**Suction pool cleaner: product brief**

**Who needs it**
- Owners of home pools who have a filter pump but don't want to vacuum by hand or pay for a robot.
- It is an automatic cleaner on the suction hose. The pool pump is its only source of power.

**What it must do**
- Run on about 5 m³/h at 0.3 bar of suction, 4 hours a day in season.
- Swallow grit and leaf pieces up to 7 mm.
- Follow floors that curve, down to about 1 m radius.
- Get away from walls and steps unaided, and not wind up its hose.
- Stay upright on the floor when the pump stops, ready to start again.
- Let the owner clear jams and change worn parts without tools.

**Limits**
- Ready to run, without hose: within 650 × 500 × 450 mm, to fit a pump-shed shelf.
- Mass out of the water: 1.6 kg at most.
- It is hauled in by its hose: a 100 N pull along the hose end.
- Chlorinated or salt water, and long hours of sun.

**Must fit**
- The floating sectional hose sold everywhere, with soft female cuffs of 38 mm bore.

**Business**
- 30,000 a year.
- Factory cost of US$16 or less, so that it can sell at about US$120.
- Made by a plastics moulder that assembles by hand. The shop has no unscrewing moulds.

# The design

## What the pump gives us

At 5 m³/h (1.39 l/s) and 0.3 bar, at most 42 W passes through the cleaner. That is plenty; the hard part is turning it into steps cheaply, in gritty water.

| Choice | Taken | Rejected, and why |
|---|---|---|
| Drive | Soft diaphragm that snaps shut and open | Turbine: wheels, reducer and shafts cost too much for US$16. Hinged flap: its pivot works in grit |
| Tube | Leaning 45° | Upright: the 494 mm tube breaks the 450 mm height limit and pulls only upward |
| Body | Open frame | Housing of 300 × 140 × 190 mm, open only below, 3 mm thick: about 0.67 kg against 0.23 kg, taking the total to 1.84 kg |
| Floor disc | Flexible | Stiff: over a 1 m hollow, a 225 mm radius leaves 225²/2000 = 25 mm under the foot |

## How it steps

Fast flow through the diaphragm's flat waist lowers the pressure there and shuts it. The stopped water jerks the hose. The chamber around the diaphragm is joined to the hose by a ring gap between two pipes, so hose suction then pulls the waist open again.

Shut, the 33 mm throat carries up to 855 mm² × 0.03 N/mm² = 26 N along the tube. At 45° that is 18 N of lift and 18 N forward. I expect about six beats a second, or 86,000 in a four-hour day, so the diaphragm is a wear part and must come out easily.

## A clear way for dirt

- The foot has eight slots 8 mm high, with just over 1,100 mm² between them, more than the throat.
- The waist opens to 20 mm.
- The inner pipe narrows to 23 mm halfway, where draft from both ends meets. Water runs there at 3.3 m/s, a velocity head of 5.5 kPa out of 30.

Two 12 × 8 mm side openings above the disc take about a seventh of the inlet area.

## Holding the floor

The disc is 450 mm across its 36 fins and 2.4 mm thick at the rim. Every 100 Pa of suction under its inner 150 mm radius presses it down with 7 N. Its ring turns freely on the footpad, with 0.6 mm of radial play, between the wear pads and two side tabs. It is stretched 6% over the pads to fit.

A floating hose lifts the tube's upper end and tries to rock the cleaner onto its heel. A float behind the foot's axis and a 25 g steel bar 190 mm ahead of it turn it back. Flooded, I estimate 85 g net, acting 46 mm ahead of the foot's axis; the pads reach 56 mm. That leaves out the hose: 85 × 98 / 349 = 24 g of lift at the spigot would rock it over the rear pads, so the hose's lift must be measured and the ballast sized to it.

## Walls and hose twist

The deflector is a 296 mm ring, free to roll around the spigot. Its rim stands about 130 mm ahead of the disc, so it meets a wall first. A step lower than about 180 mm passes under the rim and meets the disc instead. Its hub runs on two journals 30 mm apart. A wall force F meets the leaning ring at 45°, so 0.7F acts along the tube, 148 mm off its axis, and tilts the hub. That loads the journals with about 2 × 0.7F × 148 / 30 = 7F in total. At a friction of 0.25 on a 22.7 mm radius, drag is about 40F N·mm, so wall friction on the 148 mm rim must reach about 0.3 to turn it. Smooth wet tiles may not give that, so before release the journals must move further apart or the rim needs a grippier tread.

The hose spigot swivels on a flange of the outer pipe. Suction seats it with about 35 N, so drag is 0.2 × 35 N × 0.019 m = 0.13 N·m. Clamping should hold the cassette to about 0.8 N·m, though creep could bring that near 0.2.

## A valve that comes out by hand

The diaphragm sits in a cassette 56.4 mm across, which slides through the frame's 57 mm collar. A hand nut clamps it. The nut's rim lands on the collar, so the diaphragm's lip is squeezed by a set 0.9 mm however hard the owner turns. About two turns free the cassette, and the diaphragm pulls out of its mouth.

Both threads are coarse: 4 mm pitch, 1.4 mm high, with 0.3 mm at the crests for sand. Male threads form in split jaws. With no unscrewing moulds, the two female threads form on loose cores that are unscrewed at the bench. At 15 s each, that is 250 hours a year, which I accept in order to keep metal inserts and screws out.

## Pieces, materials and tools

At 30,000 a year, moulding suits every plastic piece.

| Pieces | Material | Process and what it asks |
|---|---|---|
| Frame, hand nut, swivel nut, hose spigot | ASA, for sun | Injection moulded; slides or jaws, loose cores for female threads |
| Cassette cone and barrel, outer pipe | ASA, which takes solvent cement | Injection moulded; split cavity, drafted bores |
| Float case and cover, two weight shells | ASA | Injection moulded; one tool makes both weight shells |
| Inner pipe, locator | ABS, cheaper and in the shade | Injection moulded |
| Footpad, disc | TPU, 90 Shore A | Injection moulded; slides free the footpad's lip, the disc's gate is cut from its bore |
| Diaphragm | TPE, 35 Shore A | Injection moulded; stripped off two cores |
| Retaining ring, three washers | Acetal | Injection moulded |
| Deflector | PP, which floats and springs | Injection moulded in a plain two-plate tool |
| Float core | Closed-cell foam | Foamed in a shut mould; a cracked float still lifts |
| Ballast | Stainless steel 316 | Bought as 10 mm bar, sawn to 40 mm and tumbled |

There are no cables. The hose is the owner's.

## Hauling it in

Under 100 N:
- The pipe's flange bends at its root. 100 N × 1.6 mm over a 122 mm circumference, 3 mm thick, gives 0.9 MPa.
- The pipe wall below it, 1.8 mm thick, sees 0.5 MPa.
- Each frame loop takes 50 N up to about 105 mm off the tube axis. Beside the weight, two bands of about 80 mm², 27 mm apart, see about 2.4 MPa.
- The barrel's 3 mm shoulder bends between the 44 mm neck and the hand nut, up to 6 mm further out: 6 × 100 × 6 / (138 × 3²) = 2.9 MPa.

All are small for ASA. The spigot widens from 36 to 38 mm over its first 17 mm, then only to 38.8 mm over its last 25 mm, where it wedges in the cuff. One even taper would grip over just 12 mm, and a soft hose cuff may let go of that at about 60 N, which misses the 100 N haul. At the same mean stretch, 25 mm should hold about 60 × 25 / 12 = 125 N; in return, the hose is harder to push on and pull off.

## Order of assembly

1. Close the float and the weight, and press them into the frame from opposite sides. Snap the footpad on from below.
2. Put the swivel washer, swivel nut, locator and seal washer on the outer pipe. Screw on the spigot and slide the hand nut up from below.
3. Cement cone, barrel and pipe, with the nut washer between.
4. Push the diaphragm, with its ring and inner pipe, in at the cassette's mouth.
5. Clamp the cassette in the frame, stretch on the disc and push on the deflector. The hose goes on last.

## Check against the brief

| Target | Verdict |
|---|---|
| 5 m³/h at 0.3 bar, 4 h a day | Beat, pace and diaphragm life to be tested |
| 7 mm dirt | Slots (8 mm when new), waist and pipe clear it; under the disc it relies on the rim flexing, to be tested |
| Curved floors, 1 m radius | To be tested |
| Leaves walls and steps; no hose twist | Deflector and swivel turn endlessly; to be tested in a pool, above all on smooth tiles and at low steps, which the deflector misses; if it sticks there, the rim must come lower |
| Upright when the pump stops | To be tested; the estimated margin is 10 mm forward, and 24 g of hose lift backward |
| No tools | Met for the valve and hose end, by two hand nuts; stretching on a new disc or footpad by hand to be tested |
| 650 × 500 × 450 mm | Met: about 581 × 450 × 393 mm with deflector |
| 1.6 kg | Met on the 1.4 kg estimate |
| 100 N haul | Met from spigot to frame, at 2.9 MPa or less; not shown at the hose cuff, where the 125 N rests on a guessed 60 N and leaves out the tolerance of the cuff's bore; the grip on wet cuffs of several makes, and the footpad's snap if the foot is caught, to be tested |
| 38 mm cuff | Met by the taper, from 36 to 38.8 mm |
| Sun and pool water | ASA frame and housings, 316 ballast; ageing to be tested, above all of the PP deflector and the TPU disc and footpad, and of the acetal ring and washers, which chlorine can attack |
| 30,000 a year, no unscrewing moulds | Met, with bench labour for two loose cores |
| US$16 | Not costed; material, moulding and bench time must be summed before tools are ordered. Served by the single moving valve, the shared weight shell, ABS inside and no screws |

Weak spots still open:
- Without its deflector, the cleaner's weight acts about 67 mm forward, beyond the pads, and only the disc or hose holds it up. The pads must reach further forward, or the weight move back.
- One millimetre of pad wear costs a seventh of the slot area and leaves the slots just 7 mm high, no more than the dirt. The footpad needs taller pads, or a wear mark that tells the owner to change it.

design.py (build123d, millimetres) builds the pieces and their assembly, and ends with product, the parts list, where each made piece names the folder of its shop programs. Its other words: bodies: what moves as one, the first standing still; joins: how the copies of a body hold; joints: a tree, each at 0 in the pose drawn; holds_by: the pair that keeps a setting, or hand, or load; order: each copy with the way it comes from, and how far; show: about six seconds of the product at work; comes_out: pulls right out; limbs: a latch, tab or flap that bends as part of its piece; yearly: how many are made in a year; spec: the ratings, loads, sizes and flows of such a product. Part 1 of 2:

FILE: design.py
"""Suction pool cleaner with a diaphragm valve, a finned disc and a deflector ring."""
import functools
import math

from build123d import *


# The pool pump drives it through a sectional hose, which is left out: the cleaner ends at its spigot.
# It has no motor, cable or board. The owner pushes the deflector ring over the spigot's ball before the hose goes on

DRAFT = 0.75                            # degrees, on walls
CORE_DRAFT = 0.55                       # degrees, in bores
FIT = 0.25                              # running play between mouldings
BOND = 0.05                             # play in the laps that solvent cement welds shut

# The tube. A station is a distance along it from where its axis meets the floor.
LEAN = 45
TUBE_X = -37
SEAT_AT, MOUTH_AT, SOCKET_STEP_AT, SOCKET_TOP_AT = 62.5, 68.6, 72, 82
BULGE_AT, SEAM_AT = 126, 139
COLLAR_AT, SHOULDER_AT, COLLAR_TOP_AT = 222, 247.5, 263
PIPE_AT, NECK_TOP_AT, HAND_NUT_TOP_AT = 254, 274, 285
SWIVEL_AT, BAND_AT, SLEEVE_TOP_AT, BAND_TOP_AT = 361, 393, 402.9, 411
BALL_AT, CATCH_AT, HOSE_AT, TIP_AT = 443, 450.4, 452, 494

# Disc; it and the footpad are 90 Shore A
FINS, FIN_T, FIN_EDGE_R, FIN_BLEND = 36, 3.6, 0.9, 2.5
FIN_ROOT_R, FIN_HEEL_R, FIN_TIP_R, FIN_H = 170, 206, 225, 29
NOTCH_R, NOTCH_W, TONGUE_W = 179, 4, 6
DISC_T, DISC_BORE_R, DISC_RING_R, DISC_RAMP_R = 2.4, 56.1, 70, 150
DISC_RING_Z, DISC_RING_T, DISC_STEP, DISC_LEAD = 8.2, 3.4, 1, 1.2
HOLE_GROUPS, HOLE_PHASE = 6, 10
BIG_HOLE_D, BIG_HOLE_R, SMALL_HOLE_D = 10, 86, 5
SMALL_HOLES = [(97, 0), (122, 0), (147, 0), (103, 15), (103, -15), (128, 15), (128, -15)]  # radius, degrees

# Footpad; outlines are the +y half, rear to front
BUMPER = [(-69, 28.5), (-28.5, 69), (27, 69), (56, 51.5)]
NOSE = [(50, 48.5), (72, 35)]
LIP = [(-56, 23), (-23, 56), (21, 56), (61, 32)]
GROOVE = [(-66, 27), (-27, 66), (26, 66), (52, 50), (52, 44), (69, 33.5)]  # cores the bumper out
GROOVE_RAMP, STOPS = 2, 8
BUMPER_Z, NOSE_Z, BUMPER_TOP = 26.5, 29, 38
CREASE_Z, CREASE = 30.5, 0.6            # the bumper's lower bead stands back from its crown
PLATE_Z, PLATE_T = 32, 3.3
PLATE_LAP, PLATE_LEAD, LIP_LEAD = 2.5, 2, 15  # the plate's reach under the lip, its chamfer, and the lip's in degrees
SKIRT_R, SKIRT_WALL = 55.5, 2.6
SOLE_R, SOLE_H, SOLE_LEAD = 59.5, 8, 2.4  # the wear pads
SLOTS, SLOT_W, MAIN_SLOT_W = 8, 16, 44  # as high as the pads: 1100 mm2, against 855 in the throat
TAB_Y, TAB_W, TAB_T, TAB_Z = 67, 23, 3.2, 12
SPOUT_X, SPOUT_W, LEDGE_PITCH = 61, 56, 6
VENT_Y, VENT_W, VENT_Z, VENT_H = 42, 12, 14, 8

# Frame; outlines are (x, z, corner radius) in the plane of the loops
BAND_T, BAND_HALF, WEB_T = 3, 15, 4
BACK_FLARE = [(0, 16.5), (75, 18), (125, 23.5)]      # height above the tube's axis, half width of the large loop's back
SOCKET_R, SOCKET_BORE_R, THROAT_R, THROAT_Z, SEAT_T = 26, 22.5, 16.5, 23, 2.8
COLLAR_R, SOCKET_BLEND = 32.5, 2
POCKET_ANGLE = 62
FLOAT_X, FLOAT_Z, FLOAT_L, FLOAT_W = -36, 131, 61, 28
FLOAT_HALF, FLOAT_RAKE, FLOAT_RISE = 17, 12, 1.7     # its faces lean across and along it, in degrees
WEIGHT_X, WEIGHT_Z, WEIGHT_L, WEIGHT_W, WEIGHT_HALF = 189.5, 102, 63.6, 23.6, 14
BEAD_H, BEAD_W, BEAD_L, BEAD_PLAY, BEAD_LEAD = 0.6, 1.6, 24, 0.2, 0.3
CLIP_L, CLIP_H, CLIP_PITCH = 10, 2, 37
CLIPS = [(-CLIP_PITCH / 2, 1), (CLIP_PITCH / 2, 1), (0, -1)]  # along the weight's pocket, and on which side
KEEL = [(-73, 98, 0), (-39, 179, 22), (88, 221, 0)]
KEEL_HALF, KEEL_H, CREST_R = 8, 8.3, 1.1
WINDOWS = [
    [(77, 208, 3), (99, 218.5, 14), (116, 206.5, 3), (99, 190, 3), (89, 195.5, 8), (81, 195, 3)],
    [(31, 190, 3), (73, 207.5, 3), (78, 194, 3), (36, 177, 3)],
    [(-21, 167, 3), (27.5, 188, 3), (32, 174, 3), (-7.5, 157.5, 3)],
    [(-63.5, 102, 3), (-39, 88, 4), (-52, 70, 3), (-74, 82, 8)],
    [(-39, 79, 3), (-13, 68.5, 3), (-25, 55, 3), (-49.5, 68, 3)],
    [(156, 138.5, 3), (169, 153, 3), (194, 153, 3), (183, 132, 3), (173, 137.5, 8)],
    [(199, 153, 3), (226, 155, 8), (215, 132, 3), (193.5, 143.5, 3)],
    [(75, 54, 3), (95, 69.5, 4), (126.5, 71.5, 3), (126.5, 56.5, 3)],
    [(131, 57, 3), (131, 72, 3), (155.5, 74, 4), (179, 59.5, 3)],
]

# Float and weight, inside
SHELL_WALL, SHELL_PLAY, SHELL_LAP, SHELL_TONGUE = 3, 0.1, 5, 1.3
# Flooded, the cleaner weighs about 85 g, 46 mm ahead of the foot's axis, and its pads reach 56: it stays on them when the pump stops
BALLAST_D, BALLAST_L = 10, 40
CRADLE_T, CRADLE_PITCH, CRADLE_PLAY = 1.6, 28, 0.1

# Cassette; its cone swells no wider than its barrel, since both slide through the collar
CASSETTE_R, MOUTH_R, CASSETTE_WALL = 28.2, 22.3, 2.5
TONGUE_H, TONGUE_T = 12, 1.25
NECK_R, LEDGE_R, LEDGE_T = 22, 15.5, 3.5

# Diaphragm, 35 Shore A, from its inlet face; rows are (z, half width, half gap, radius in the folds) of its bore
SLEEVE_L, SLEEVE_WALL, SLEEVE_R = 140, 2.4, 16.5
LIP_R, LIP_H, LIP_FACE_R, LIP_CONE_H = 22, 7, 18.5, 4
RIDGES, RIDGE_PITCH, RIDGE_R, VALLEY_R = 3, 4, 21, 18.6  # the cassette's mouth squeezes them by a sixth
PINCH_Z, PINCH_GAP, OPEN_GAP = 74, 2.2, 20  # moulded almost shut: a 20.5 x 2.8 coin doesn't drop through
FOLD_R, FOLD_EDGE = 1.5, 21.5           # the slit ends in a keyhole, which spreads the bending of each fold
WAIST = [(20, 14, 13.8, 12), (32, 14.9, 12.2, 9), (46, 16.9, 7.8, 4.8), (60, 18.4, 3, 2.1), (PINCH_Z, 18.9, PINCH_GAP / 2, FOLD_R),
         (88, 18.2, 4, 2.6), (104, 16, 10.4, 6.8), (122, 14, 13.8, 12)]
RIBS, RIB_PITCH, RIB_T, RIB_FROM, RIB_R = 7, 4.2, 2, 84, 18.3
FLAP_HALF, FLAP_END, BEAT_HZ = 18, 92, 6  # the flat walls beat up to where the ribs stiffen them
CUFF_Z, CUFF_R, CUFF_STRETCH = 121, 17.5, 0.2
RING_Z, RING_H, RING_T, RING_BITE = 130, 4, 1.4, 0.2  # ring and pipe squeeze the cuff by a sixth, on the way in as when seated

# Pipes
PIPE_D, PIPE_END_WALL = 39, 3.6
FLANGE_R, FLANGE_T, WASHER_T, NUT_WASHER_T = 22.25, 3, 1.2, 1.5
INNER_D, INNER_WALL, INNER_GRIP = 28, 1.4, 16
SPACERS, SPACER_T, SPACER_R, LOCATOR_H, LOCATOR_WALL = 3, 2, 18, 9, 1.3
KEY_W, KEY_H = 3, 0.7                   # keeps the locator from turning in the pipe

# Threads: coarse, trapezoidal, right-handed and moulded in, with room for sand at crests and flanks
PITCH, THREAD_H, CREST_W, FLANK, THREAD_PLAY = 4, 1.4, 1, 30, 0.3
RUN_OUT = 15                            # degrees, over which the end of a thread sinks into its wall
HAND_ROOT_R, HAND_TURNS = 28.5, 2.5
SWIVEL_ROOT_R, SWIVEL_TURNS = 22.3, 1.5

# Nuts and spigot
GRIPS, SWIVEL_GRIPS = 12, 10
NUT_RIM_R = 31.6                        # the rim locks on the collar's top as the diaphragm's lip is squeezed by 0.9, a fifth
END_FLOAT = 0.5                         # of the tightened swivel on the pipe's flange
HAND_NUT_R, HAND_NUT_TOP_R, HAND_NUT_WALL, HAND_RIB = 29, 24.2, 2.6, 1.8
SWIVEL_FOOT_R, SWIVEL_TOP_R, SWIVEL_RING_R, SWIVEL_RING_H = 21.8, 24.7, 26.2, 4
BAND_R, BAND_LIP_R, BAND_LIP_H = 26.2, 27.6, 3
SPIGOT_NECK_R, BALL_R, SPIGOT_WALL = 19, 22.5, 2.2
CATCH_R = 21.6                          # the bead on top of the ball
CATCH_SLOPE, CATCH_LAND = 40, 0.3       # its underside, in degrees to the axis, lets the deflector be pulled off by hand
JOURNAL_H = 3.5                         # the step on which the foot of the deflector's hub runs
# 36 mm male pool hose end: its last CUFF_GRIP_L wedges in the 38 mm female cuff, whose mouth it stretches by CUFF_GRIP
HOSE_D, HOSE_CUFF_D, CUFF_GRIP, CUFF_GRIP_L = 36, 38, 0.8, 25

# Deflector, from the foot of its hub
RIM_R, RIM_W, RIM_Z, RIM_H = 148, 10.5, -10, 8.5
HUB_R, HUB_FLANGE_R, HUB_H, DEFLECTOR_WALL = 26.2, 39, 20, 2.8
FINGERS, FINGER_TOP = 12, 39
FINGER_T, FINGER_BARB, HUB_BLEND = 2.5, 0.6, 3  # a finger's root, and how far its tip closes under the bead
SPOKES, SPOKE_W, SPOKE_RIB_T = 3, 16, 2.6
SPOKE = [(24, 1, 0), (69, -3, 12), (84, 13, 12), (142, 12, 0)]

# What follows from the sizes
HAND_NUT_AT = SHOULDER_AT + NUT_WASHER_T
FLANGE_AT = SLEEVE_TOP_AT + WASHER_T
PIPE_TOP_AT = FLANGE_AT + FLANGE_T
INNER_AT = SEAT_AT + SLEEVE_L - INNER_GRIP
FLANK_STEP = CREST_W + (THREAD_H - THREAD_PLAY) * math.tan(math.radians(FLANK)) + 0.04  # from a thread to the one that it bears on
HAND_THREAD_Z, SWIVEL_THREAD_Z = 2, 2.3  # where the male threads begin, above the nut's foot and the band's
DEFLECTOR_AT = BAND_TOP_AT + 0.05
CATCH_CREST_AT = CATCH_AT + FINGER_BARB / math.tan(math.radians(CATCH_SLOPE))
JOURNAL_R = BALL_R + (BALL_AT - BAND_TOP_AT) * math.tan(math.radians(CORE_DRAFT))
SPIGOT_BORE_R = SPIGOT_NECK_R - SPIGOT_WALL
ROOF_AT = PIPE_TOP_AT + WASHER_T + END_FLOAT
WAIST_SHUT, WAIST_OPEN = (round(math.degrees(math.asin((gap - PINCH_GAP) / 2 / (PINCH_Z - WAIST[1][0]))), 1) for gap in (0, OPEN_GAP))
PIPE_TOP_BORE_R = PIPE_D / 2 - PIPE_END_WALL + (PIPE_TOP_AT - LOCATOR_H - PIPE_AT) * math.tan(math.radians(CORE_DRAFT))
LOCATOR_R = PIPE_TOP_BORE_R + 0.4
HEADING = Rotation(0, 0, 90)            # the head is drawn leaning toward +x, and stands leaning toward +y
ON_FLOOR = (Align.CENTER, Align.CENTER, Align.MIN)


def taper(length, angle=CORE_DRAFT):
    return length * math.tan(math.radians(angle))


def on_tube(station, turn=0):
    return Location((TUBE_X, 0, 0), (0, 90 - LEAN, 0)) * Location((0, 0, station), (0, 0, turn))


def by_tube(station, above):
    """(x, z) of a place in the plane of the loops."""
    place = (on_tube(station) * Pos(-above, 0, 0)).position
    return place.X, place.Z


def pocket(x, z):
    """X runs along a pocket, Y across it toward the rear, Z toward -y."""
    return Plane.XZ.location * Location((x, z, 0), (0, 0, POCKET_ANGLE))


FLOAT_PLACE, WEIGHT_PLACE = pocket(FLOAT_X, FLOAT_Z), pocket(WEIGHT_X, WEIGHT_Z)


def by_pocket(place, along, across):
    point = (place * Pos(along, across)).position
    return point.X, point.Z


# The faces of the four bands; each has its wall on its right hand
FLOAT_SIDE, WEIGHT_SIDE = FLOAT_W / 2 + BAND_T - 0.2, WEIGHT_W / 2 + BAND_T - 0.2
BACK_BAND = [(-12, 40, 0), (*by_pocket(FLOAT_PLACE, -68, FLOAT_SIDE), 14), (*by_pocket(FLOAT_PLACE, 38, FLOAT_SIDE), 12),
             (*by_tube(COLLAR_TOP_AT - 0.7, 61), 22), (*by_tube(COLLAR_TOP_AT - 0.7, 25), 0)]
HANDLE_BAND = [(*by_tube(COLLAR_AT + 0.7, 26), 0), (*by_tube(COLLAR_AT + 0.7, 47), 15), (*by_pocket(FLOAT_PLACE, 33, -FLOAT_SIDE), 6),
               (*by_pocket(FLOAT_PLACE, -41, -FLOAT_SIDE), 10), (*by_tube(SOCKET_TOP_AT - 1, 19), 0)]
NOSE_BAND = [(*by_tube(COLLAR_TOP_AT - 0.7, -25), 0), (*by_tube(COLLAR_TOP_AT - 0.7, -35), 3), (*by_pocket(WEIGHT_PLACE, 76, -WEIGHT_SIDE - 1), 16),
             (*by_pocket(WEIGHT_PLACE, -48, -WEIGHT_SIDE - 1), 13), (57, 45, 8), (57, PLATE_Z + 1, 0)]
CHIN_BAND = [(29.5, PLATE_Z + 3.2, 0), (93, 78, 12), (*by_pocket(WEIGHT_PLACE, -32, WEIGHT_SIDE), 5), (*by_pocket(WEIGHT_PLACE, 22, WEIGHT_SIDE), 11),
             (*by_tube(COLLAR_AT + 0.7, -37), 3), (*by_tube(COLLAR_AT + 0.7, -26), 0)]


def corners(points):
    """A face through (x, y) or (x, y, corner radius)."""
    area = sum(a[0] * b[1] - a[1] * b[0] for a, b in zip(points, points[1:] + points[:1]))
    with BuildSketch(mode=Mode.PRIVATE) as sketch:
        Polygon(*[p[:2] for p in (points if area > 0 else points[::-1])], align=None)
        for x, y, *radius in points:
            if radius and radius[0] > 0:
                fillet(sketch.vertices().sort_by_distance((x, y, 0))[0], radius[0])
    return sketch.sketch.face()


def beside(path, gap):
    """The path that runs gap to the right of this one."""
    ways = [(Vector(b[:2]) - Vector(a[:2])).normalized() for a, b in zip(path, path[1:])]
    shifted = []
    for (x, y, radius), before, after in zip(path, ways[:1] + ways, ways + ways[-1:]):
        mitre = (before + after) * gap / (1 + before.dot(after))
        shifted.append((x + mitre.Y, y - mitre.X, radius and radius + gap * math.copysign(1, before.cross(after).Z)))
    return shifted


def strip(path, left, right):
    return corners(beside(path, left) + beside(path, right)[::-1])


def both_sides(half, radius=0):
    return [(x, y, radius) for x, y in half] + [(x, -y, radius) for x, y in half[::-1]]


def turned(profile):
    """A body of revolution about Z through (r, z) or (r, z, corner radius)."""
    with BuildPart(mode=Mode.PRIVATE) as body:
        revolve(Plane.XZ * corners(profile), Axis.Z)
    return body.part


def drafted(face, half, angle=DRAFT):
    """A prism that narrows both ways from its face in XY; it widens if the angle is negative."""
    with BuildPart(mode=Mode.PRIVATE) as body:
        extrude(face, half, taper=angle)
        mirror(about=Plane.XY)
    return body.part


def oblong(length, width, radius):
    return corners(both_sides([(-length / 2, width / 2), (length / 2, width / 2)], radius))


def thread(wall_r, height, z, angle, turns):
    """A ridge that stands on a round wall, inward if its height is negative, and climbs from z and that angle."""
    def section(turned_by, high):
        sunk = math.copysign(0.6, height)
        crest, foot = CREST_W / 2, CREST_W / 2 + taper(abs(high + sunk), FLANK)
        outline = [(wall_r - sunk, -foot), (wall_r + high, -crest), (wall_r + high, crest), (wall_r - sunk, foot)]
        return Location((0, 0, z + PITCH * turned_by / 360), (0, 0, angle + turned_by)) * (Plane.XZ * corners(outline))

    with BuildPart(mode=Mode.PRIVATE) as ridge:
        for k in range(round(2 * turns)):
            path = Location((0, 0, z + k * PITCH / 2), (0, 0, angle + 180 * k)) * Edge.make_helix(PITCH, PITCH / 2, wall_r)
            sweep(section(180 * k, height), path, is_frenet=True)
        for end, way in ((0, -1), (360 * turns, 1)):
            loft([section(end, height), section(end + way * RUN_OUT, -height / 10)], ruled=True)
    return ridge.part


def male_thread(root_r, z, turns):
    return thread(root_r, THREAD_H, z, 90, turns)


def female_thread(root_r, z, turns, late=0):
    """The mate of the male thread with this root, begun so many degrees later; its crest clears that root by THREAD_PLAY."""
    return thread(root_r + THREAD_H + THREAD_PLAY, -THREAD_H, z + PITCH * late / 360, 90 + late, turns)


# ---------------------------------------------------------------- frame

def band(path, half):
    return Plane.XZ * drafted(strip(path, 0, BAND_T), half)


def eased(body, radius=0.8):
    """The band with its free edges rounded."""
    rims = [f for f in body.faces() if abs(f.normal_at().Y) > 0.9]
    return body.fillet(radius, [e for f in rims for e in f.edges() if e.length > BAND_T + 0.5 or e.geom_type != GeomType.LINE])


def float_face(side, inset=0):
    """The plane of one face of the float, in its pocket's frame."""
    normal = Vector(-taper(1, FLOAT_RISE), -taper(1, FLOAT_RAKE), side)
    return Plane((0, 0, side * (FLOAT_HALF - inset)), z_dir=normal)


def back_band():
    """The outer band of the large loop, which widens toward the keel's peak."""
    with BuildPart(mode=Mode.PRIVATE) as body:
        with BuildSketch(Plane(on_tube(0))):
            with BuildLine():
                near, far = ThreePointArc([(-above, half) for above, half in BACK_FLARE]), BACK_FLARE[-1]
                mirror(near, Plane.XZ)
                for above, half in (BACK_FLARE[0], far):
                    Line((-above, half), (-above, -half))
            make_face()
        extrude(amount=COLLAR_TOP_AT + 10)
        add(band(BACK_BAND, far[1] + 1), mode=Mode.INTERSECT)
    return body.part


def keel():
    """The pointed ridge along the back of the large loop, with hollow flanks."""
    with BuildPart(mode=Mode.PRIVATE) as ridge:
        with BuildLine(Plane.XZ) as crest:
            FilletPolyline([p[:2] for p in KEEL], radius=KEEL[1][2])
        start, way = crest.wire() @ 0, crest.wire() % 0
        with BuildSketch(Plane(start, x_dir=(0, 1, 0), z_dir=way)) as section:
            with BuildLine():
                top = CenterArc((0, -CREST_R), CREST_R, 6, 168)
                side = Line(top @ 0, top @ 0 - 2.6 * (top % 0))
                hollow = JernArc(side @ 1, side % 1, 4, 66)
                foot = Line(hollow @ 1, (KEEL_HALF, -KEEL_H))
                flank = [side, hollow, foot]
                mirror(flank, Plane.YZ)
                Line((KEEL_HALF, -KEEL_H), (-KEEL_HALF, -KEEL_H))
            make_face()
        sweep(section.sketch, crest.wire())
        extrude(Plane.XZ * corners(beside(BACK_BAND, 1)), 2 * KEEL_HALF, both=True, mode=Mode.SUBTRACT)
    return ridge.part


def beads(width, play=0):
    """The two beads that stand into a pocket of this width; with play, the grooves for them."""
    with BuildPart(mode=Mode.PRIVATE) as pair:
        with GridLocations(0, width, 1, 2):
            Box(BEAD_L + 2 * play, 2 * (BEAD_H + play), BEAD_W + 2 * play)
    return pair.part


def pocket_walls(length, width, half, extra=0):
    """The block in which the pocket of a float or weight is sunk."""
    with BuildPart(mode=Mode.PRIVATE) as walls:
        add(drafted(Pos(0, -extra / 2) * oblong(length + 2 * BAND_T, width + 2 * BAND_T - 1.2 + extra, 2), half))
    return walls.part


def pocket_room(length, width, entry):
    """The room for a float or weight, less a bead along each side that snaps into its seam.
    entry: the side, along Z, from which it is pressed in, and on which the beads are chamfered."""
    with BuildPart(mode=Mode.PRIVATE) as catches:
        add(beads(width))
        chamfer(catches.edges().filter_by(Axis.X).group_by(Axis((0, 0, 0), (0, 0, entry)))[-1], BEAD_LEAD)
    with BuildPart(mode=Mode.PRIVATE) as room:
        add(drafted(oblong(length, width, 1.5), 26, -CORE_DRAFT))
        add(catches.part, mode=Mode.SUBTRACT)
    return room.part


def clip_blades():
    """The room under the weight's three stop clips, which the far half of the mould reaches through the pocket."""
    with BuildPart(mode=Mode.PRIVATE) as blades:
        with BuildSketch(Plane.XY.offset(WEIGHT_HALF)):
            with Locations([(along, side * (WEIGHT_W - CLIP_H) / 2) for along, side in CLIPS]):
                Rectangle(CLIP_L + 1, CLIP_H + 0.8)
        extrude(amount=-2 * WEIGHT_HALF - 3, taper=-CORE_DRAFT)
    return WEIGHT_PLACE * blades.part


def plate_outline(grow):
    """The opening in the footpad's lip, grown by so much."""
    with BuildSketch(mode=Mode.PRIVATE) as outline:
        add(corners(both_sides(LIP, 2)))
        offset(amount=grow)
    return outline.sketch


def socket_blend():
    """The fillet between socket and plate, behind and at the sides."""
    floor = PLATE_Z + PLATE_T - 0.4
    with BuildPart(mode=Mode.PRIVATE) as blend:
        add(on_tube(0) * turned([(0, 0), (SOCKET_R - 0.6, 0), (SOCKET_R - 0.6, COLLAR_AT), (0, COLLAR_AT)]))
        with Locations((0, 0, floor - 1)):
            Box(6 * SOCKET_R, 3 * SOCKET_R, 1, align=ON_FLOOR)
        split(bisect_by=Plane.XY.offset(floor - 1))
        fillet(blend.edges().filter_by(GeomType.ELLIPSE).filter_by_position(Axis.Z, floor - 0.1, floor + 0.1), SOCKET_BLEND)
        split(bisect_by=Plane.XY.offset(floor + 2 * SOCKET_BLEND), keep=Keep.BOTTOM)
        split(bisect_by=Plane.XY.offset(floor + 0.05))
        split(bisect_by=Plane(on_tube(SOCKET_STEP_AT - 8)), keep=Keep.BOTTOM)
    return blend.part


def socket_bore():
    """The socket from above, down to the cone against which the cassette squeezes the diaphragm's lip."""
    cone_h = LIP_CONE_H * (SOCKET_BORE_R - LIP_FACE_R) / (LIP_R - LIP_FACE_R)
    return on_tube(0) * turned([(0, SEAT_AT), (LIP_FACE_R, SEAT_AT), (SOCKET_BORE_R, SEAT_AT + cone_h),
                                (SOCKET_BORE_R + taper(TIP_AT - SEAT_AT), TIP_AT), (0, TIP_AT)])


def collar_bore():
    """The guide for the cassette, and above it the room for the hand nut's thread."""
    start, floor = COLLAR_AT - 2, HAND_NUT_AT - 0.5
    guide_r, root_r = HAND_ROOT_R + THREAD_PLAY - 0.05, HAND_ROOT_R + THREAD_H + THREAD_PLAY
    return on_tube(0) * turned([(0, start), (guide_r - taper(floor - start), start), (guide_r, floor - 0.8), (root_r, floor),
                                (root_r, COLLAR_TOP_AT - 0.4), (root_r + 0.3, COLLAR_TOP_AT), (root_r + 0.3, COLLAR_TOP_AT + 1), (0, COLLAR_TOP_AT + 1)])


def collar_thread():
    """It runs up out of the bore's floor, so that its core can unscrew, and bears on the upper flank of the hand nut's."""
    return on_tube(HAND_NUT_AT) * female_thread(HAND_ROOT_R, HAND_THREAD_Z + FLANK_STEP - 2 * PITCH, HAND_TURNS + 1.5)


def frame_throat():
    """The inlet from below, through the diaphragm's seat."""
    under_at, throat_r = SEAT_AT - SEAT_T, SOCKET_BORE_R - 0.4
    return on_tube(0) * turned([(0, -10), (throat_r + taper(under_at + 10), -10), (throat_r, SEAT_AT, 0.5),
                                (LIP_FACE_R + 1, under_at, 1), (THROAT_R, under_at), (THROAT_R, SEAT_AT), (0, SEAT_AT)])


@functools.cache
def frame_body():
    with BuildPart() as web:
        for outer, inner in ((BACK_BAND, HANDLE_BAND), (NOSE_BAND, CHIN_BAND)):
            extrude(Plane.XZ * corners(beside(outer, BAND_T / 2) + beside(inner, BAND_T / 2)), WEB_T / 2, both=True)
        for window in WINDOWS:
            extrude(Plane.XZ * corners(window), WEB_T, both=True, mode=Mode.SUBTRACT)
        fillet([e for f in web.faces().filter_by(Plane.XZ) for w in f.inner_wires() for e in w.edges()], 1.2)
    with BuildPart() as float_box:
        add(pocket_walls(FLOAT_L, FLOAT_W, 25))
        for side in (1, -1):
            split(bisect_by=float_face(side), keep=Keep.BOTTOM)
    with BuildPart() as socket:
        add(on_tube(0) * turned([(0, 0), (SOCKET_R - taper(SOCKET_STEP_AT), 0), (SOCKET_R, SOCKET_STEP_AT), (SOCKET_R - 0.6, SOCKET_STEP_AT + 0.6),
                                 (SOCKET_R - 0.6, SOCKET_TOP_AT - 0.2, 0.8), (SOCKET_BORE_R - 1, SOCKET_TOP_AT), (0, SOCKET_TOP_AT)]))
        split(bisect_by=Plane.XY.offset(THROAT_Z))
    with BuildPart() as foot:
        with BuildSketch(Plane.XY.offset(PLATE_Z)):
            add(plate_outline(PLATE_LAP))
        extrude(amount=PLATE_T + 1)
        chamfer(foot.faces().sort_by(Axis.Z)[0].edges(), PLATE_LEAD)
        for side in (1, -1):
            split(bisect_by=Plane((0, 0, PLATE_Z + PLATE_T), z_dir=(0, side * taper(1), 1)), keep=Keep.BOTTOM)
        add(socket.part)
        add(socket_blend())
    with BuildPart() as frame:
        add(web.part)
        add(eased(back_band()))
        for path in (HANDLE_BAND, NOSE_BAND, CHIN_BAND):
            add(eased(band(path, BAND_HALF)))
        add(keel())
        add(FLOAT_PLACE * float_box.part)
        add(WEIGHT_PLACE * pocket_walls(WEIGHT_L, WEIGHT_W, WEIGHT_HALF, extra=1))
        add(foot.part)
        add(on_tube(0) * turned([(0, COLLAR_AT), (COLLAR_R - 5, COLLAR_AT), (COLLAR_R, COLLAR_AT + 0.3, 0.8),
                                 (COLLAR_R, COLLAR_TOP_AT - 0.6), (NUT_RIM_R + 0.2, COLLAR_TOP_AT), (0, COLLAR_TOP_AT)]))
        add(FLOAT_PLACE * pocket_room(FLOAT_L, FLOAT_W, entry=1), mode=Mode.SUBTRACT)
        add(WEIGHT_PLACE * pocket_room(WEIGHT_L, WEIGHT_W, entry=-1), mode=Mode.SUBTRACT)
        with BuildSketch(Plane(WEIGHT_PLACE).offset(WEIGHT_HALF - 0.5)):
            with Locations([(along, side * WEIGHT_W / 2) for along, side in CLIPS]):
                RectangleRounded(CLIP_L, 2 * CLIP_H, 0.8)
        extrude(amount=2.2)
        add(clip_blades(), mode=Mode.SUBTRACT)
        add(socket_bore(), mode=Mode.SUBTRACT)
        add(collar_bore(), mode=Mode.SUBTRACT)
        add(frame_throat(), mode=Mode.SUBTRACT)
    return frame.part


def make_frame():
    with BuildPart() as frame:
        add(frame_body())
        add(collar_thread())
    return frame.part


# ---------------------------------------------------------------- float and weight

def insert_shell(length, width, face, inner_face, tongues):
    """One half of a cemented box, open at z = 0. Its rounded edge leads it past the pocket's beads, which snap into a groove at the seam.
    The halves lap all round. tongues: the ends whose half of the rim has the tongue; the rest has its rebate."""
    length, width = length - 2 * SHELL_PLAY, width - 2 * SHELL_PLAY

    def inside(grow):
        return oblong(length - 2 * (SHELL_WALL - grow), width - 2 * (SHELL_WALL - grow), 0.6 + grow)

    with BuildPart(mode=Mode.PRIVATE) as room:
        extrude(Pos(Z=-SHELL_LAP) * inside(taper(SHELL_LAP)), 25, taper=CORE_DRAFT)
        split(bisect_by=inner_face, keep=Keep.BOTTOM)
    with BuildPart(mode=Mode.PRIVATE) as tongue:
        extrude(inside(SHELL_TONGUE), -SHELL_LAP, taper=CORE_DRAFT)
        chamfer(tongue.faces().sort_by(Axis.Z)[0].edges(), 0.3)
        if len(tongues) == 1:
            split(bisect_by=Plane.YZ.offset(BOND))
    with BuildPart(mode=Mode.PRIVATE) as rebate:
        extrude(inside(SHELL_TONGUE + BOND), SHELL_LAP + 0.3, taper=CORE_DRAFT)
        if len(tongues) == 1:
            split(bisect_by=Plane.YZ, keep=Keep.BOTTOM)
    with BuildPart(mode=Mode.PRIVATE) as shell:
        extrude(oblong(length, width, 1.6), 25, taper=CORE_DRAFT)
        split(bisect_by=face, keep=Keep.BOTTOM)
        fillet(shell.faces().sort_by(Axis.Z)[-1].edges(), 1)
        if tongues:
            add(tongue.part)
        if len(tongues) < 2:
            add(rebate.part, mode=Mode.SUBTRACT)
        add(room.part, mode=Mode.SUBTRACT)
        add(beads(width + 2 * SHELL_PLAY, BEAD_PLAY), mode=Mode.SUBTRACT)
    return shell.part


def make_float_case():
    with BuildPart() as case:
        add(insert_shell(FLOAT_L, FLOAT_W, float_face(1), float_face(1, SHELL_WALL), tongues=[]))
    return case.part


def make_float_cover():
    with BuildPart() as cover:
        add(insert_shell(FLOAT_L, FLOAT_W, float_face(1), float_face(1, SHELL_WALL), tongues=[1, -1]).mirror(Plane.XY))
    return cover.part


def make_float_core():
    """Closed-cell polyethylene foam, so that a cracked float still lifts."""
    inset = 2 * SHELL_WALL + 3 * SHELL_PLAY
    with BuildPart() as core:
        add(drafted(oblong(FLOAT_L - inset, FLOAT_W - inset, 3), 25, 1.5))
        for side in (1, -1):
            split(bisect_by=float_face(side, SHELL_WALL + 0.05), keep=Keep.BOTTOM)
    return core.part


def make_weight_shell():
    """Two cradles carry the ballast, which is bedded in them with epoxy."""
    top, floor = WEIGHT_HALF - 0.05, WEIGHT_HALF - SHELL_WALL
    with BuildPart() as cradles:
        with BuildSketch(Plane.XY.offset(floor + 0.5)):
            with GridLocations(CRADLE_PITCH, 0, 2, 1):
                Rectangle(CRADLE_T, WEIGHT_W - 2 * SHELL_WALL - 4)
        extrude(amount=1 - (floor + 0.5), taper=CORE_DRAFT)
        Cylinder(BALLAST_D / 2 + CRADLE_PLAY, BALLAST_L, rotation=(0, 90, 0), mode=Mode.SUBTRACT)
    with BuildPart() as shell:
        add(insert_shell(WEIGHT_L, WEIGHT_W, Plane.XY.offset(top), Plane.XY.offset(floor), tongues=[1]))
        add(cradles.part)
    return shell.part


def make_ballast():
    """Bright stainless bar, which doesn't rust in chlorinated or salt water."""
    with BuildPart() as ballast:
        Cylinder(BALLAST_D / 2, BALLAST_L, rotation=(0, 90, 0))
    return ballast.part


# ---------------------------------------------------------------- footpad and disc

def bumper(outline, z, under_r, inset=0):
    """A slab from the height z up to the crown, with rounded corners and edges."""
    with BuildPart(mode=Mode.PRIVATE) as slab:
        with BuildSketch(Plane.XY.offset(z)):
            add(corners(both_sides(outline, 6)))
            if inset:
                offset(amount=-inset)
        extrude(amount=BUMPER_TOP - inset - z)
        fillet(slab.faces().sort_by(Axis.Z)[-1].edges(), 4.5)
        fillet(slab.faces().sort_by(Axis.Z)[0].edges(), under_r)
    return slab.part


def footpad_room():
    """The mouth, the groove for the frame's plate, and the flared opening in the lip over it."""
    bore_r, floor, roof = SKIRT_R - SKIRT_WALL, BUMPER_Z + SKIRT_WALL, PLATE_Z + PLATE_T
    # The bumper is cored out round the skirt's rim, on which the plate lies. The ramp lets the lip ride off its core; the stops centre the plate
    with BuildPart(mode=Mode.PRIVATE) as groove:
        with BuildSketch(Plane.XY.offset(floor)):
            add(corners(both_sides(GROOVE[:4] + [(GROOVE[3][0], 40), (30, 40)], 2.5)))
            Circle(SKIRT_R, mode=Mode.SUBTRACT)
        extrude(amount=PLATE_Z - floor)
        with BuildSketch(Plane.XY.offset(PLATE_Z)):
            add(corners(both_sides(GROOVE, 2.5)))
        extrude(amount=PLATE_T)
        chamfer(groove.faces().sort_by(Axis.Z)[-1].edges(), GROOVE_RAMP)
        with PolarLocations(SKIRT_R - 1, STOPS):
            Box(SKIRT_R, SKIRT_WALL, BUMPER_TOP, align=(Align.MIN, Align.CENTER, Align.MIN), mode=Mode.SUBTRACT)
    with BuildPart(mode=Mode.PRIVATE) as room:
        add(turned([(0, 0), (bore_r + 0.8, 0), (bore_r, 0.8), (bore_r - 0.2, VENT_Z), (bore_r + 0.2, PLATE_Z), (0, PLATE_Z)]))
        with BuildSketch(Plane.XY.offset(VENT_Z)):
            add(corners(both_sides([(34, SPOUT_W / 2 + 7), (SPOUT_X - SKIRT_WALL, SPOUT_W / 2 - 2)], 3)))
        extrude(amount=PLATE_Z - VENT_Z, taper=-DRAFT)
        add(groove.part)
        with BuildSketch(Plane.XY.offset(PLATE_Z)):
            add(plate_outline(PLATE_LAP))
        extrude(amount=PLATE_T)
        with BuildSketch(Plane.XY.offset(roof)):
            add(corners(both_sides(LIP, 2)))
        extrude(amount=BUMPER_TOP - PLATE_Z, taper=-LIP_LEAD)
    return room.part


@functools.cache
def make_footpad():
    with BuildPart() as pad:
        add(bumper(BUMPER, CREASE_Z, CREASE / 2))
        add(bumper(BUMPER, BUMPER_Z, 2.5, CREASE))
        add(bumper([(20, NOSE[0][1]), *NOSE], NOSE_Z, 3))
        # The sole's ramp spreads the disc's ring, by 6%, until it drops into its track
        add(turned([(0, 0), (SOLE_R - SOLE_LEAD, 0, 0.8), (SOLE_R - 0.1, 2 * SOLE_LEAD, 3), (SOLE_R, SOLE_H), (SKIRT_R, SOLE_H), (SKIRT_R, PLATE_Z - 1), (0, PLATE_Z - 1)]))
        # The flat front with its two ledges, and a tab at each side; the tabs and the lower ledge keep the disc in its track
        with BuildSketch(Plane.XY.offset(TAB_Z)):
            add(corners(both_sides([(40, SPOUT_W / 2 + 8), (SPOUT_X, SPOUT_W / 2)], 3)))
        extrude(amount=PLATE_Z - 1 - TAB_Z)
        for z in (TAB_Z, TAB_Z + LEDGE_PITCH):
            with BuildSketch(Plane.XY.offset(z)):
                add(corners(both_sides([(42, SPOUT_W / 2 + 8), (SPOUT_X + 2.5, SPOUT_W / 2 + 1.5)], 3)))
            extrude(amount=2)
        with BuildSketch(Plane.XY.offset(TAB_Z)):
            with GridLocations(0, 2 * TAB_Y - TAB_T, 1, 2):
                add(corners(both_sides([(-TAB_W / 2, TAB_T / 2 - 0.2), (0, TAB_T / 2 + 0.2), (TAB_W / 2, TAB_T / 2 - 0.2)], 1)))
            RectangleRounded(SKIRT_WALL, 2 * TAB_Y + 1.4, 1.1)
        extrude(amount=BUMPER_Z + 2.5 - TAB_Z)
        add(footpad_room(), mode=Mode.SUBTRACT)
        # Side openings
        with BuildSketch(Plane.YZ.offset(20)):
            with Locations((0, VENT_Z + VENT_H / 2 + 0.5)):
                with GridLocations(2 * VENT_Y, 0, 2, 1):
                    RectangleRounded(VENT_W, VENT_H, 1)
        extrude(amount=40, taper=-DRAFT, mode=Mode.SUBTRACT)
        # Flow slots between the wear pads; the widest is at the rear, where the throat looks
        for k in range(SLOTS):
            with BuildSketch(Plane.YZ.rotated((0, 0, 180 + 360 * k / SLOTS)).offset(40)):
                Trapezoid(SLOT_W if k else MAIN_SLOT_W, SOLE_H, 78, align=(Align.CENTER, Align.MIN))
            extrude(amount=SOLE_R, mode=Mode.SUBTRACT)
    return pad.part


def fin_edge(inset=0):
    """Heel, belly and toe of a fin's outer edge."""
    return [(FIN_HEEL_R - inset, 0), (FIN_HEEL_R + 12.5 - inset, 12), (FIN_TIP_R - inset, FIN_H - 3)]


@functools.cache
def make_disc():
    pitch, ring_top = 360 / FINS, DISC_RING_Z + DISC_RING_T
    with BuildPart() as fin:
        with BuildSketch(Plane.XZ):
            with BuildLine():
                heel, belly, toe = fin_edge()
                edge = ThreePointArc(heel, belly, toe)
                tip = TangentArc(toe, (FIN_TIP_R - 4, FIN_H - 0.5), tangent=edge % 1)
                RadiusArc(tip @ 1, (FIN_ROOT_R, DISC_T - 0.4), 190)
                Polyline((FIN_ROOT_R, DISC_T - 0.4), (FIN_ROOT_R, 0), heel)
            make_face()
        blank = extrude(amount=FIN_T / 2 + FIN_BLEND, both=True)
        for side in (1, -1):
            split(bisect_by=Plane((0, side * FIN_T / 2, 0), z_dir=(0, side, taper(1, 1))), keep=Keep.BOTTOM)
        fillet(fin.edges().filter_by(lambda e: e.geom_type != GeomType.LINE), FIN_EDGE_R)
    with BuildPart() as root:
        with BuildSketch(Plane.YZ.offset(FIN_ROOT_R + 2)):
            with BuildLine():
                blend = RadiusArc((FIN_T / 2 + FIN_BLEND - 0.3, DISC_T - 0.05), (FIN_T / 2 - 0.15, DISC_T + FIN_BLEND), FIN_BLEND + 0.3)
                mirror(blend, Plane.YZ)
                for end in (blend @ 0, blend @ 1):
                    Line(end, (-end.X, end.Y))
            make_face()
        extrude(amount=FIN_HEEL_R - FIN_ROOT_R)
        add(blank, mode=Mode.INTERSECT)
    with BuildSketch() as plan:
        tooth = [Vector(NOTCH_R, NOTCH_W / 2).rotate(Axis.Z, -pitch / 2), Vector(FIN_HEEL_R + 1, -TONGUE_W / 2),
                 Vector(FIN_HEEL_R + 1, TONGUE_W / 2), Vector(NOTCH_R, -NOTCH_W / 2).rotate(Axis.Z, pitch / 2)]
        Polygon(*[p.rotate(Axis.Z, k * pitch) for k in range(FINS) for p in tooth], align=None)
        fillet(plan.vertices(), 2.2)
        with PolarLocations(BIG_HOLE_R, HOLE_GROUPS, HOLE_PHASE + 180 / HOLE_GROUPS):
            Circle(BIG_HOLE_D / 2, mode=Mode.SUBTRACT)
        for radius, angle in SMALL_HOLES:
            with PolarLocations(radius, HOLE_GROUPS, HOLE_PHASE + angle):
                Circle(SMALL_HOLE_D / 2, mode=Mode.SUBTRACT)
    with BuildPart() as disc:
        with BuildSketch(Plane.XZ):
            with BuildLine():
                Polyline((DISC_RAMP_R, 0), (FIN_TIP_R, 0), (FIN_TIP_R, DISC_T), (DISC_RAMP_R, DISC_T))
                ramp = TangentArc((DISC_RAMP_R, DISC_T), (DISC_RING_R + 0.6, ring_top - DISC_STEP), tangent=(-1, 0))
                Polyline(ramp @ 1, (DISC_RING_R - 0.6, ring_top), (DISC_BORE_R + DISC_LEAD, ring_top), (DISC_BORE_R, ring_top - DISC_LEAD),
                         (DISC_BORE_R, DISC_RING_Z), (DISC_RING_R, DISC_RING_Z))
                TangentArc((DISC_RAMP_R, 0), (DISC_RING_R, DISC_RING_Z), tangent=(-1, 0))
            make_face()
        revolve(axis=Axis.Z)
        with PolarLocations(0, FINS):
            add(root.part)
        extrude(plan.sketch, FIN_H, both=True, mode=Mode.INTERSECT)
        with PolarLocations(0, FINS):
            add(fin.part)
    return disc.part


# ---------------------------------------------------------------- cassette and valve

def make_cassette_cone():
    """Its tapered tongue is cemented into the barrel, down to the shoulder that sets the cassette's length."""
    straight, bulge, seam = (at - MOUTH_AT for at in (SOCKET_TOP_AT + 1, BULGE_AT, SEAM_AT))
    mouth_bore, bore, tip = MOUTH_R - CASSETTE_WALL, CASSETTE_R - CASSETTE_WALL, seam + TONGUE_H
    tip_r = bore + TONGUE_T - taper(TONGUE_H)
    with BuildPart() as cone:
        add(turned([(mouth_bore + 0.4, 0), (MOUTH_R - 0.6, 0), (MOUTH_R, 0.6), (MOUTH_R, straight, 20), (CASSETTE_R, bulge - 8, 90),
                    (CASSETTE_R, seam - 0.2), (CASSETTE_R - 0.2, seam), (bore + TONGUE_T, seam), (tip_r, tip - 0.3),
                    (tip_r - 0.3, tip), (bore, tip), (bore - taper(tip - bulge + 8), bulge - 8, 80),
                    (mouth_bore + taper(straight), straight, 20), (mouth_bore, 0.5)]))
    return cone.part


def make_cassette_barrel():
    """The outer pipe is cemented into the tapered socket of its neck, down to the ledge."""
    shoulder, ledge, top = (at - SEAM_AT for at in (SHOULDER_AT, PIPE_AT, NECK_TOP_AT))
    bore, neck_bore = CASSETTE_R - CASSETTE_WALL, PIPE_D / 2 + BOND
    rebate_r, rebate_h, roof = bore + TONGUE_T + BOND, TONGUE_H + 0.3, shoulder - CASSETTE_WALL - 0.5
    with BuildPart() as barrel:
        add(turned([(rebate_r, 0), (CASSETTE_R - 0.2, 0), (CASSETTE_R, 0.2), (CASSETTE_R, shoulder, 0.8), (NECK_R, shoulder, 0.6),
                    (NECK_R - taper(top - shoulder), top, 0.6), (neck_bore + 0.6, top), (neck_bore, top - 0.6),
                    (neck_bore - taper(top - ledge), ledge), (LEDGE_R, ledge), (LEDGE_R, ledge - LEDGE_T),
                    (SPACER_R + 1, ledge - LEDGE_T, 0.6), (SPACER_R + 1.5, roof, 1), (bore + 0.3 - taper(roof), roof, 1.5),
                    (bore + 0.3, rebate_h), (rebate_r - taper(rebate_h), rebate_h)]))
    return barrel.part


def oval(wide, thick, end_r):
    """Two round ends joined by tangent arcs, which are hollow where the middle is thinner than the ends."""
    centre = wide - end_r
    side_r = (centre ** 2 + thick ** 2 - end_r ** 2) / (2 * (thick - end_r))
    x, y = centre + end_r * centre / (side_r - end_r), end_r * (side_r - thick) / (side_r - end_r)
    with BuildSketch(mode=Mode.PRIVATE) as section:
        with BuildLine():
            for s in (1, -1):
                ThreePointArc((s * x, -s * y), (s * wide, 0), (s * x, s * y))
                ThreePointArc((s * x, s * y), (0, s * thick), (-s * x, s * y))
        make_face()
    return section.sketch


def waist(wall):
    """The bore, or the outside with this wall."""
    with BuildPart(mode=Mode.PRIVATE) as body:
        for z, wide, thick, fold_r in WAIST:
            with BuildSketch(Plane.XY.offset(z)):
                add(oval(wide + wall, thick + wall, fold_r + wall))
        loft()
    return body.part


def sleeve_passage():
    """The water's way through the diaphragm: a bell mouth, the flat waist, and the cuff's bore, which leads the inner pipe in."""
    bore, cuff_bore = SLEEVE_R - SLEEVE_WALL + 0.2, INNER_D / 2 - CUFF_STRETCH
    with BuildPart(mode=Mode.PRIVATE) as passage:
        add(waist(0))
        add(turned([(0, 0), (THROAT_R - 0.5, 0), (bore, LIP_H, 20), (bore, WAIST[0][0] + 0.5), (0, WAIST[0][0] + 0.5)]))
        add(turned([(0, CUFF_Z), (bore, CUFF_Z), (cuff_bore, SLEEVE_L - INNER_GRIP), (cuff_bore, SLEEVE_L - 2), (cuff_bore + 0.7, SLEEVE_L), (0, SLEEVE_L)]))
    return passage.part


@functools.cache
def make_diaphragm():
    ridges_end = LIP_H + RIDGES * RIDGE_PITCH
    ridges = [p for k in range(RIDGES) for p in ((VALLEY_R, LIP_H + (k + 0.15) * RIDGE_PITCH), (RIDGE_R + 0.4, LIP_H + (k + 0.6) * RIDGE_PITCH, 0.7))]
    with BuildPart() as ribs:
        for k in range(RIBS):
            x = (k - RIBS // 2) * RIB_PITCH
            high = math.sqrt(RIB_R ** 2 - x ** 2)
            with BuildSketch(Plane.YZ.offset(x)):
                add(corners([(side * y, z, r) for side in (1, -1) for y, z, r in
                             [(3, RIB_FROM, 0), (high, RIB_FROM + 14, 10), (high, CUFF_Z - 1, 0), (high - 3, CUFF_Z + 2.5, 0)][::side]]))
            extrude(amount=RIB_T / 2, both=True)
    with BuildPart() as sleeve:
        add(waist(SLEEVE_WALL))
        add(turned([(0, 0), (LIP_FACE_R, 0), (LIP_R, LIP_CONE_H, 1), (LIP_R, LIP_H), (VALLEY_R, LIP_H), *ridges, (VALLEY_R, ridges_end + 0.6),
                    (SLEEVE_R + 0.3, ridges_end + 2), (0, ridges_end + 2)]))
        add(turned([(0, CUFF_Z - 0.5), (CUFF_R - 0.6, CUFF_Z - 0.5), (CUFF_R, CUFF_Z + 1), (CUFF_R, RING_Z), (CUFF_R - RING_T, RING_Z), (CUFF_R - RING_T, RING_Z + RING_H),
                    (CUFF_R, RING_Z + RING_H), (CUFF_R - 0.4, SLEEVE_L, 1.5), (0, SLEEVE_L)]))
        add(ribs.part)
        # A bead along each fold of the waist
        bead = [(15, 36, 0), (FOLD_EDGE, 50, 20), (FOLD_EDGE, 98, 30), (15, 118, 0)]
        add(Plane.XZ * drafted(corners(bead + [(-x, z, r) for x, z, r in bead[::-1]]), 2.2, 20))
        add(sleeve_passage(), mode=Mode.SUBTRACT)
    return sleeve.part


def ring(bore_d, outer_d, height):
    with BuildPart(mode=Mode.PRIVATE) as body:
        Cylinder(outer_d / 2, height, align=ON_FLOOR)
        Hole(bore_d / 2)
    return body.part


def make_retaining_ring():
    with BuildPart() as clip:
        add(ring(2 * (CUFF_R - RING_T - RING_BITE), 2 * CUFF_R, RING_H - 0.2))
        chamfer(clip.edges().filter_by(GeomType.CIRCLE), 0.3)
    return clip.part

def make_inner_pipe():
    """A smooth, tapered nose and a collar for the diaphragm, and three stepped spacers that centre it in the cassette's ledge and stop it there."""
    length, stop = PIPE_TOP_AT - INNER_AT - 0.5, PIPE_AT - LEDGE_T - INNER_AT - 0.1
    outer, bore = INNER_D / 2, INNER_D / 2 - INNER_WALL
    with BuildPart() as spacers:
        with BuildSketch():
            Rectangle(2 * outer, SPACER_T, align=(Align.MIN, Align.CENTER))
            with Locations((-LEDGE_R / 2, 0)):
                Rectangle(SPACER_T, 4 * outer)
        extrude(amount=length)
        add(turned([(outer - 0.6, stop - 14), (SPACER_R, stop - 4), (SPACER_R, stop), (LEDGE_R - 0.2, stop),
                    (LEDGE_R - 0.2, stop + LEDGE_T), (outer - 0.6, stop + LEDGE_T + 4)]), mode=Mode.INTERSECT)
    with BuildPart() as pipe:
        add(turned([(bore, 0), (outer - 0.5, 0), (outer, 4, 10),
                    (outer, INNER_GRIP), (outer + 1.5, INNER_GRIP), (outer + 1.5, INNER_GRIP + 1.5), (outer, INNER_GRIP + 3),
                    (outer, length - 0.5), (outer - 0.5, length), (bore, length), (bore - taper(length / 2), length / 2)]))
        add(spacers.part)
    return pipe.part


def make_locator():
    """Three ribs, ramped at both ends, find and centre the inner pipe; between them the chamber breathes into the hose."""
    half, outer, crest = LOCATOR_H / 2 - FIT, LOCATOR_R - 0.1, INNER_D / 2 + FIT
    with BuildPart() as locator:
        with BuildSketch():
            Circle(outer)
            Circle(outer - LOCATOR_WALL, mode=Mode.SUBTRACT)
            with PolarLocations(INNER_D / 2, SPACERS):
                Rectangle(outer - INNER_D / 2 - LOCATOR_WALL / 2, SPACER_T, align=(Align.MIN, Align.CENTER))
        extrude(amount=half, taper=DRAFT)
        add(turned([(0, 0), (crest, 0), (crest, 1), (outer - 1.05, half), (0, half)]), mode=Mode.SUBTRACT)
        mirror(about=Plane.XY)
        with BuildSketch():
            with Locations((-outer, 0)):
                Rectangle(2 * KEY_H, KEY_W)
        extrude(amount=half, taper=DRAFT)
    return locator.part


def make_outer_pipe():
    socket, flange, top = (at - PIPE_AT for at in (NECK_TOP_AT, FLANGE_AT, PIPE_TOP_AT))
    outer, end_r = PIPE_D / 2, PIPE_D / 2 - taper(socket)
    with BuildPart() as pipe:
        add(turned([(outer - PIPE_END_WALL, 0), (end_r - 0.6, 0), (end_r, 0.6), (outer, socket), (outer, flange, 0.4), (FLANGE_R, flange + 0.05, 0.4), (FLANGE_R, top, 0.4),
                    (LOCATOR_R + taper(LOCATOR_H), top), (LOCATOR_R, top - LOCATOR_H), (PIPE_TOP_BORE_R, top - LOCATOR_H)]))
        with BuildSketch(Plane.XY.offset(top)):
            with Locations((-LOCATOR_R, 0)):
                Rectangle(2 * KEY_H + FIT, KEY_W + 2 * FIT)
        extrude(amount=-(LOCATOR_H / 2 + 2 * FIT), taper=DRAFT, mode=Mode.SUBTRACT)
    return pipe.part


# ---------------------------------------------------------------- nuts and spigot

def make_hand_nut():
    rim, top = COLLAR_TOP_AT - HAND_NUT_AT, HAND_NUT_TOP_AT - HAND_NUT_AT
    root, bore = HAND_ROOT_R, PIPE_D / 2 + FIT
    with BuildPart() as nut:
        add(turned([(0, 0), (root - 0.4, 0), (root, 0.4), (root, rim), (NUT_RIM_R, rim), (NUT_RIM_R, rim + 1.8, 0.6),
                    (HAND_NUT_R, rim + 2.4), (HAND_NUT_TOP_R, top, 1.2), (0, top)]))
        for k in range(GRIPS):
            with Locations(Rotation(0, 0, 360 * k / GRIPS)):
                add(rib((HAND_NUT_R, rim + 1.2), (HAND_NUT_TOP_R + 0.1, top - 0.6), HAND_RIB, HAND_RIB))
        add(turned([(0, 0), (root - 2.3, 0), (root - 2.5, rim + 2, 5), (HAND_NUT_TOP_R - HAND_NUT_WALL + 0.5, top - HAND_NUT_WALL, 1),
                    (bore + 0.6, top - HAND_NUT_WALL), (bore, top - HAND_NUT_WALL + 0.6), (bore, top - 0.5), (bore + 0.5, top), (0, top)]), mode=Mode.SUBTRACT)
        add(male_thread(root, HAND_THREAD_Z, HAND_TURNS))
    return nut.part


def rib(foot, head, foot_h, head_h, flat=0):
    """A grip rib from (r, z) to (r, z), standing foot_h and head_h proud; its crest is round, or so wide and flat."""
    with BuildPart(mode=Mode.PRIVATE) as body:
        for (r, z), high in ((foot, foot_h), (head, head_h)):
            with BuildSketch(Plane.XY.offset(z)):
                crest = [(r + high, -flat / 2, 0.8), (r + high, flat / 2, 0.8)] if flat else [(r + high + 0.6, 0, 1.2)]
                add(corners([(r - 1, -high - 1.8 - flat / 4), *crest, (r - 1, high + 1.8 + flat / 4)]))
        loft(ruled=True)
    return body.part


def make_nut_washer():
    with BuildPart() as washer:
        add(ring(2 * (NECK_R + 0.6), 2 * CASSETTE_R, NUT_WASHER_T))
    return washer.part


def make_swivel_washer():
    with BuildPart() as washer:
        add(ring(PIPE_D + 3 * FIT, 2 * FLANGE_R, WASHER_T - 0.05))
    return washer.part


def make_seal_washer():
    with BuildPart() as washer:
        add(ring(2 * (LOCATOR_R - 1.4), 2 * FLANGE_R, WASHER_T))
    return washer.part


def make_swivel_nut():
    seat, top = BAND_AT - SWIVEL_AT, SLEEVE_TOP_AT - SWIVEL_AT
    ring_z, root, bore = seat - SWIVEL_RING_H, SWIVEL_ROOT_R, PIPE_D / 2 + FIT
    with BuildPart() as nut:
        add(turned([(bore + 0.4, 0), (SWIVEL_FOOT_R, 0, 0.8), (SWIVEL_TOP_R - 1.6, ring_z / 2.5, 60), (SWIVEL_TOP_R - 0.3, ring_z), (SWIVEL_RING_R, ring_z + 0.2, 0.6),
                    (SWIVEL_RING_R, seat, 0.6), (root, seat, 0.4), (root, top - 0.3), (root - 0.3, top), (bore + taper(top), top), (bore, 0.5)]))
        with PolarLocations(0, SWIVEL_GRIPS):
            add(rib((SWIVEL_FOOT_R + 1, ring_z / 3.5), (SWIVEL_TOP_R - 0.3, ring_z + 1), 0.3, 1.6, flat=3))
        add(male_thread(root, seat + SWIVEL_THREAD_Z, SWIVEL_TURNS))
    return nut.part


def spigot_cup():
    """The room for the swivel nut's thread, and above it the guide for the pipe's flange and its washers."""
    floor, roof = SLEEVE_TOP_AT - BAND_AT + 0.3, ROOF_AT - BAND_AT
    root_r, guide_r = SWIVEL_ROOT_R + THREAD_H + THREAD_PLAY, FLANGE_R + FIT
    return turned([(0, 0), (root_r + 0.4, 0), (root_r, 0.4), (root_r, floor), (guide_r + taper(roof - floor), floor + 0.8), (guide_r, roof, 0.3), (0, roof)])


def spigot_thread():
    """It runs on into the cup's floor, so that its core can unscrew, and bears on the lower flank of the swivel nut's."""
    return female_thread(SWIVEL_ROOT_R, SWIVEL_THREAD_Z - FLANK_STEP, SWIVEL_TURNS + 1, late=135)


def spigot_body():
    lip, ball, crest, hose, tip = (at - BAND_AT for at in (BAND_TOP_AT, BALL_AT, CATCH_CREST_AT, HOSE_AT, TIP_AT))
    lip_z, step, bore, groove = lip - BAND_LIP_H, lip + JOURNAL_H, SPIGOT_BORE_R, FINGER_BARB + 1.5 * FIT
    seat_r, tip_r, band_r = (HOSE_CUFF_D + CUFF_GRIP) / 2, HOSE_D / 2, BAND_R + taper(lip_z, DRAFT)
    with BuildPart() as spigot:
        add(turned([(bore + taper(lip), 0), (BAND_R, 0, 0.5), (band_r, lip_z), (BAND_LIP_R, lip_z + 0.2, 0.8), (BAND_LIP_R, lip - 0.1, 1),
                    (JOURNAL_R, lip, 0.3), (JOURNAL_R, step - 0.6), (JOURNAL_R - 0.6, step), (SPIGOT_NECK_R, step + 0.3, 2),
                    (SPIGOT_NECK_R, ball - 14, 24), (BALL_R + 0.55, ball, 12), (CATCH_R - groove, crest - taper(groove, 90 - CATCH_SLOPE)), (CATCH_R, crest),
                    (CATCH_R, crest + CATCH_LAND), (CATCH_R - 0.6, hose - 0.1, 0.6), (seat_r, hose, 0.6),
                    (HOSE_CUFF_D / 2, hose + CUFF_GRIP_L), (tip_r, tip, 1), (tip_r - SPIGOT_WALL, tip), (bore - taper(hose - lip), hose)]))
        with PolarLocations(0, GRIPS):
            add(rib((BAND_R, 0.4), (band_r + 0.1, lip_z + 1), 0.9, 0.9))
        add(spigot_cup(), mode=Mode.SUBTRACT)
    return spigot.part


def make_hose_spigot():
    with BuildPart() as spigot:
        add(spigot_body())
        add(spigot_thread())
    return spigot.part


# ---------------------------------------------------------------- deflector

def spoke_top(r):
    """Height of the spokes' upper face, a flat cone from the hub down to the rim."""
    inner = RIM_R - RIM_W
    return HUB_H + (RIM_Z + RIM_H - 1 - HUB_H) * (r - HUB_R) / (inner - HUB_R)
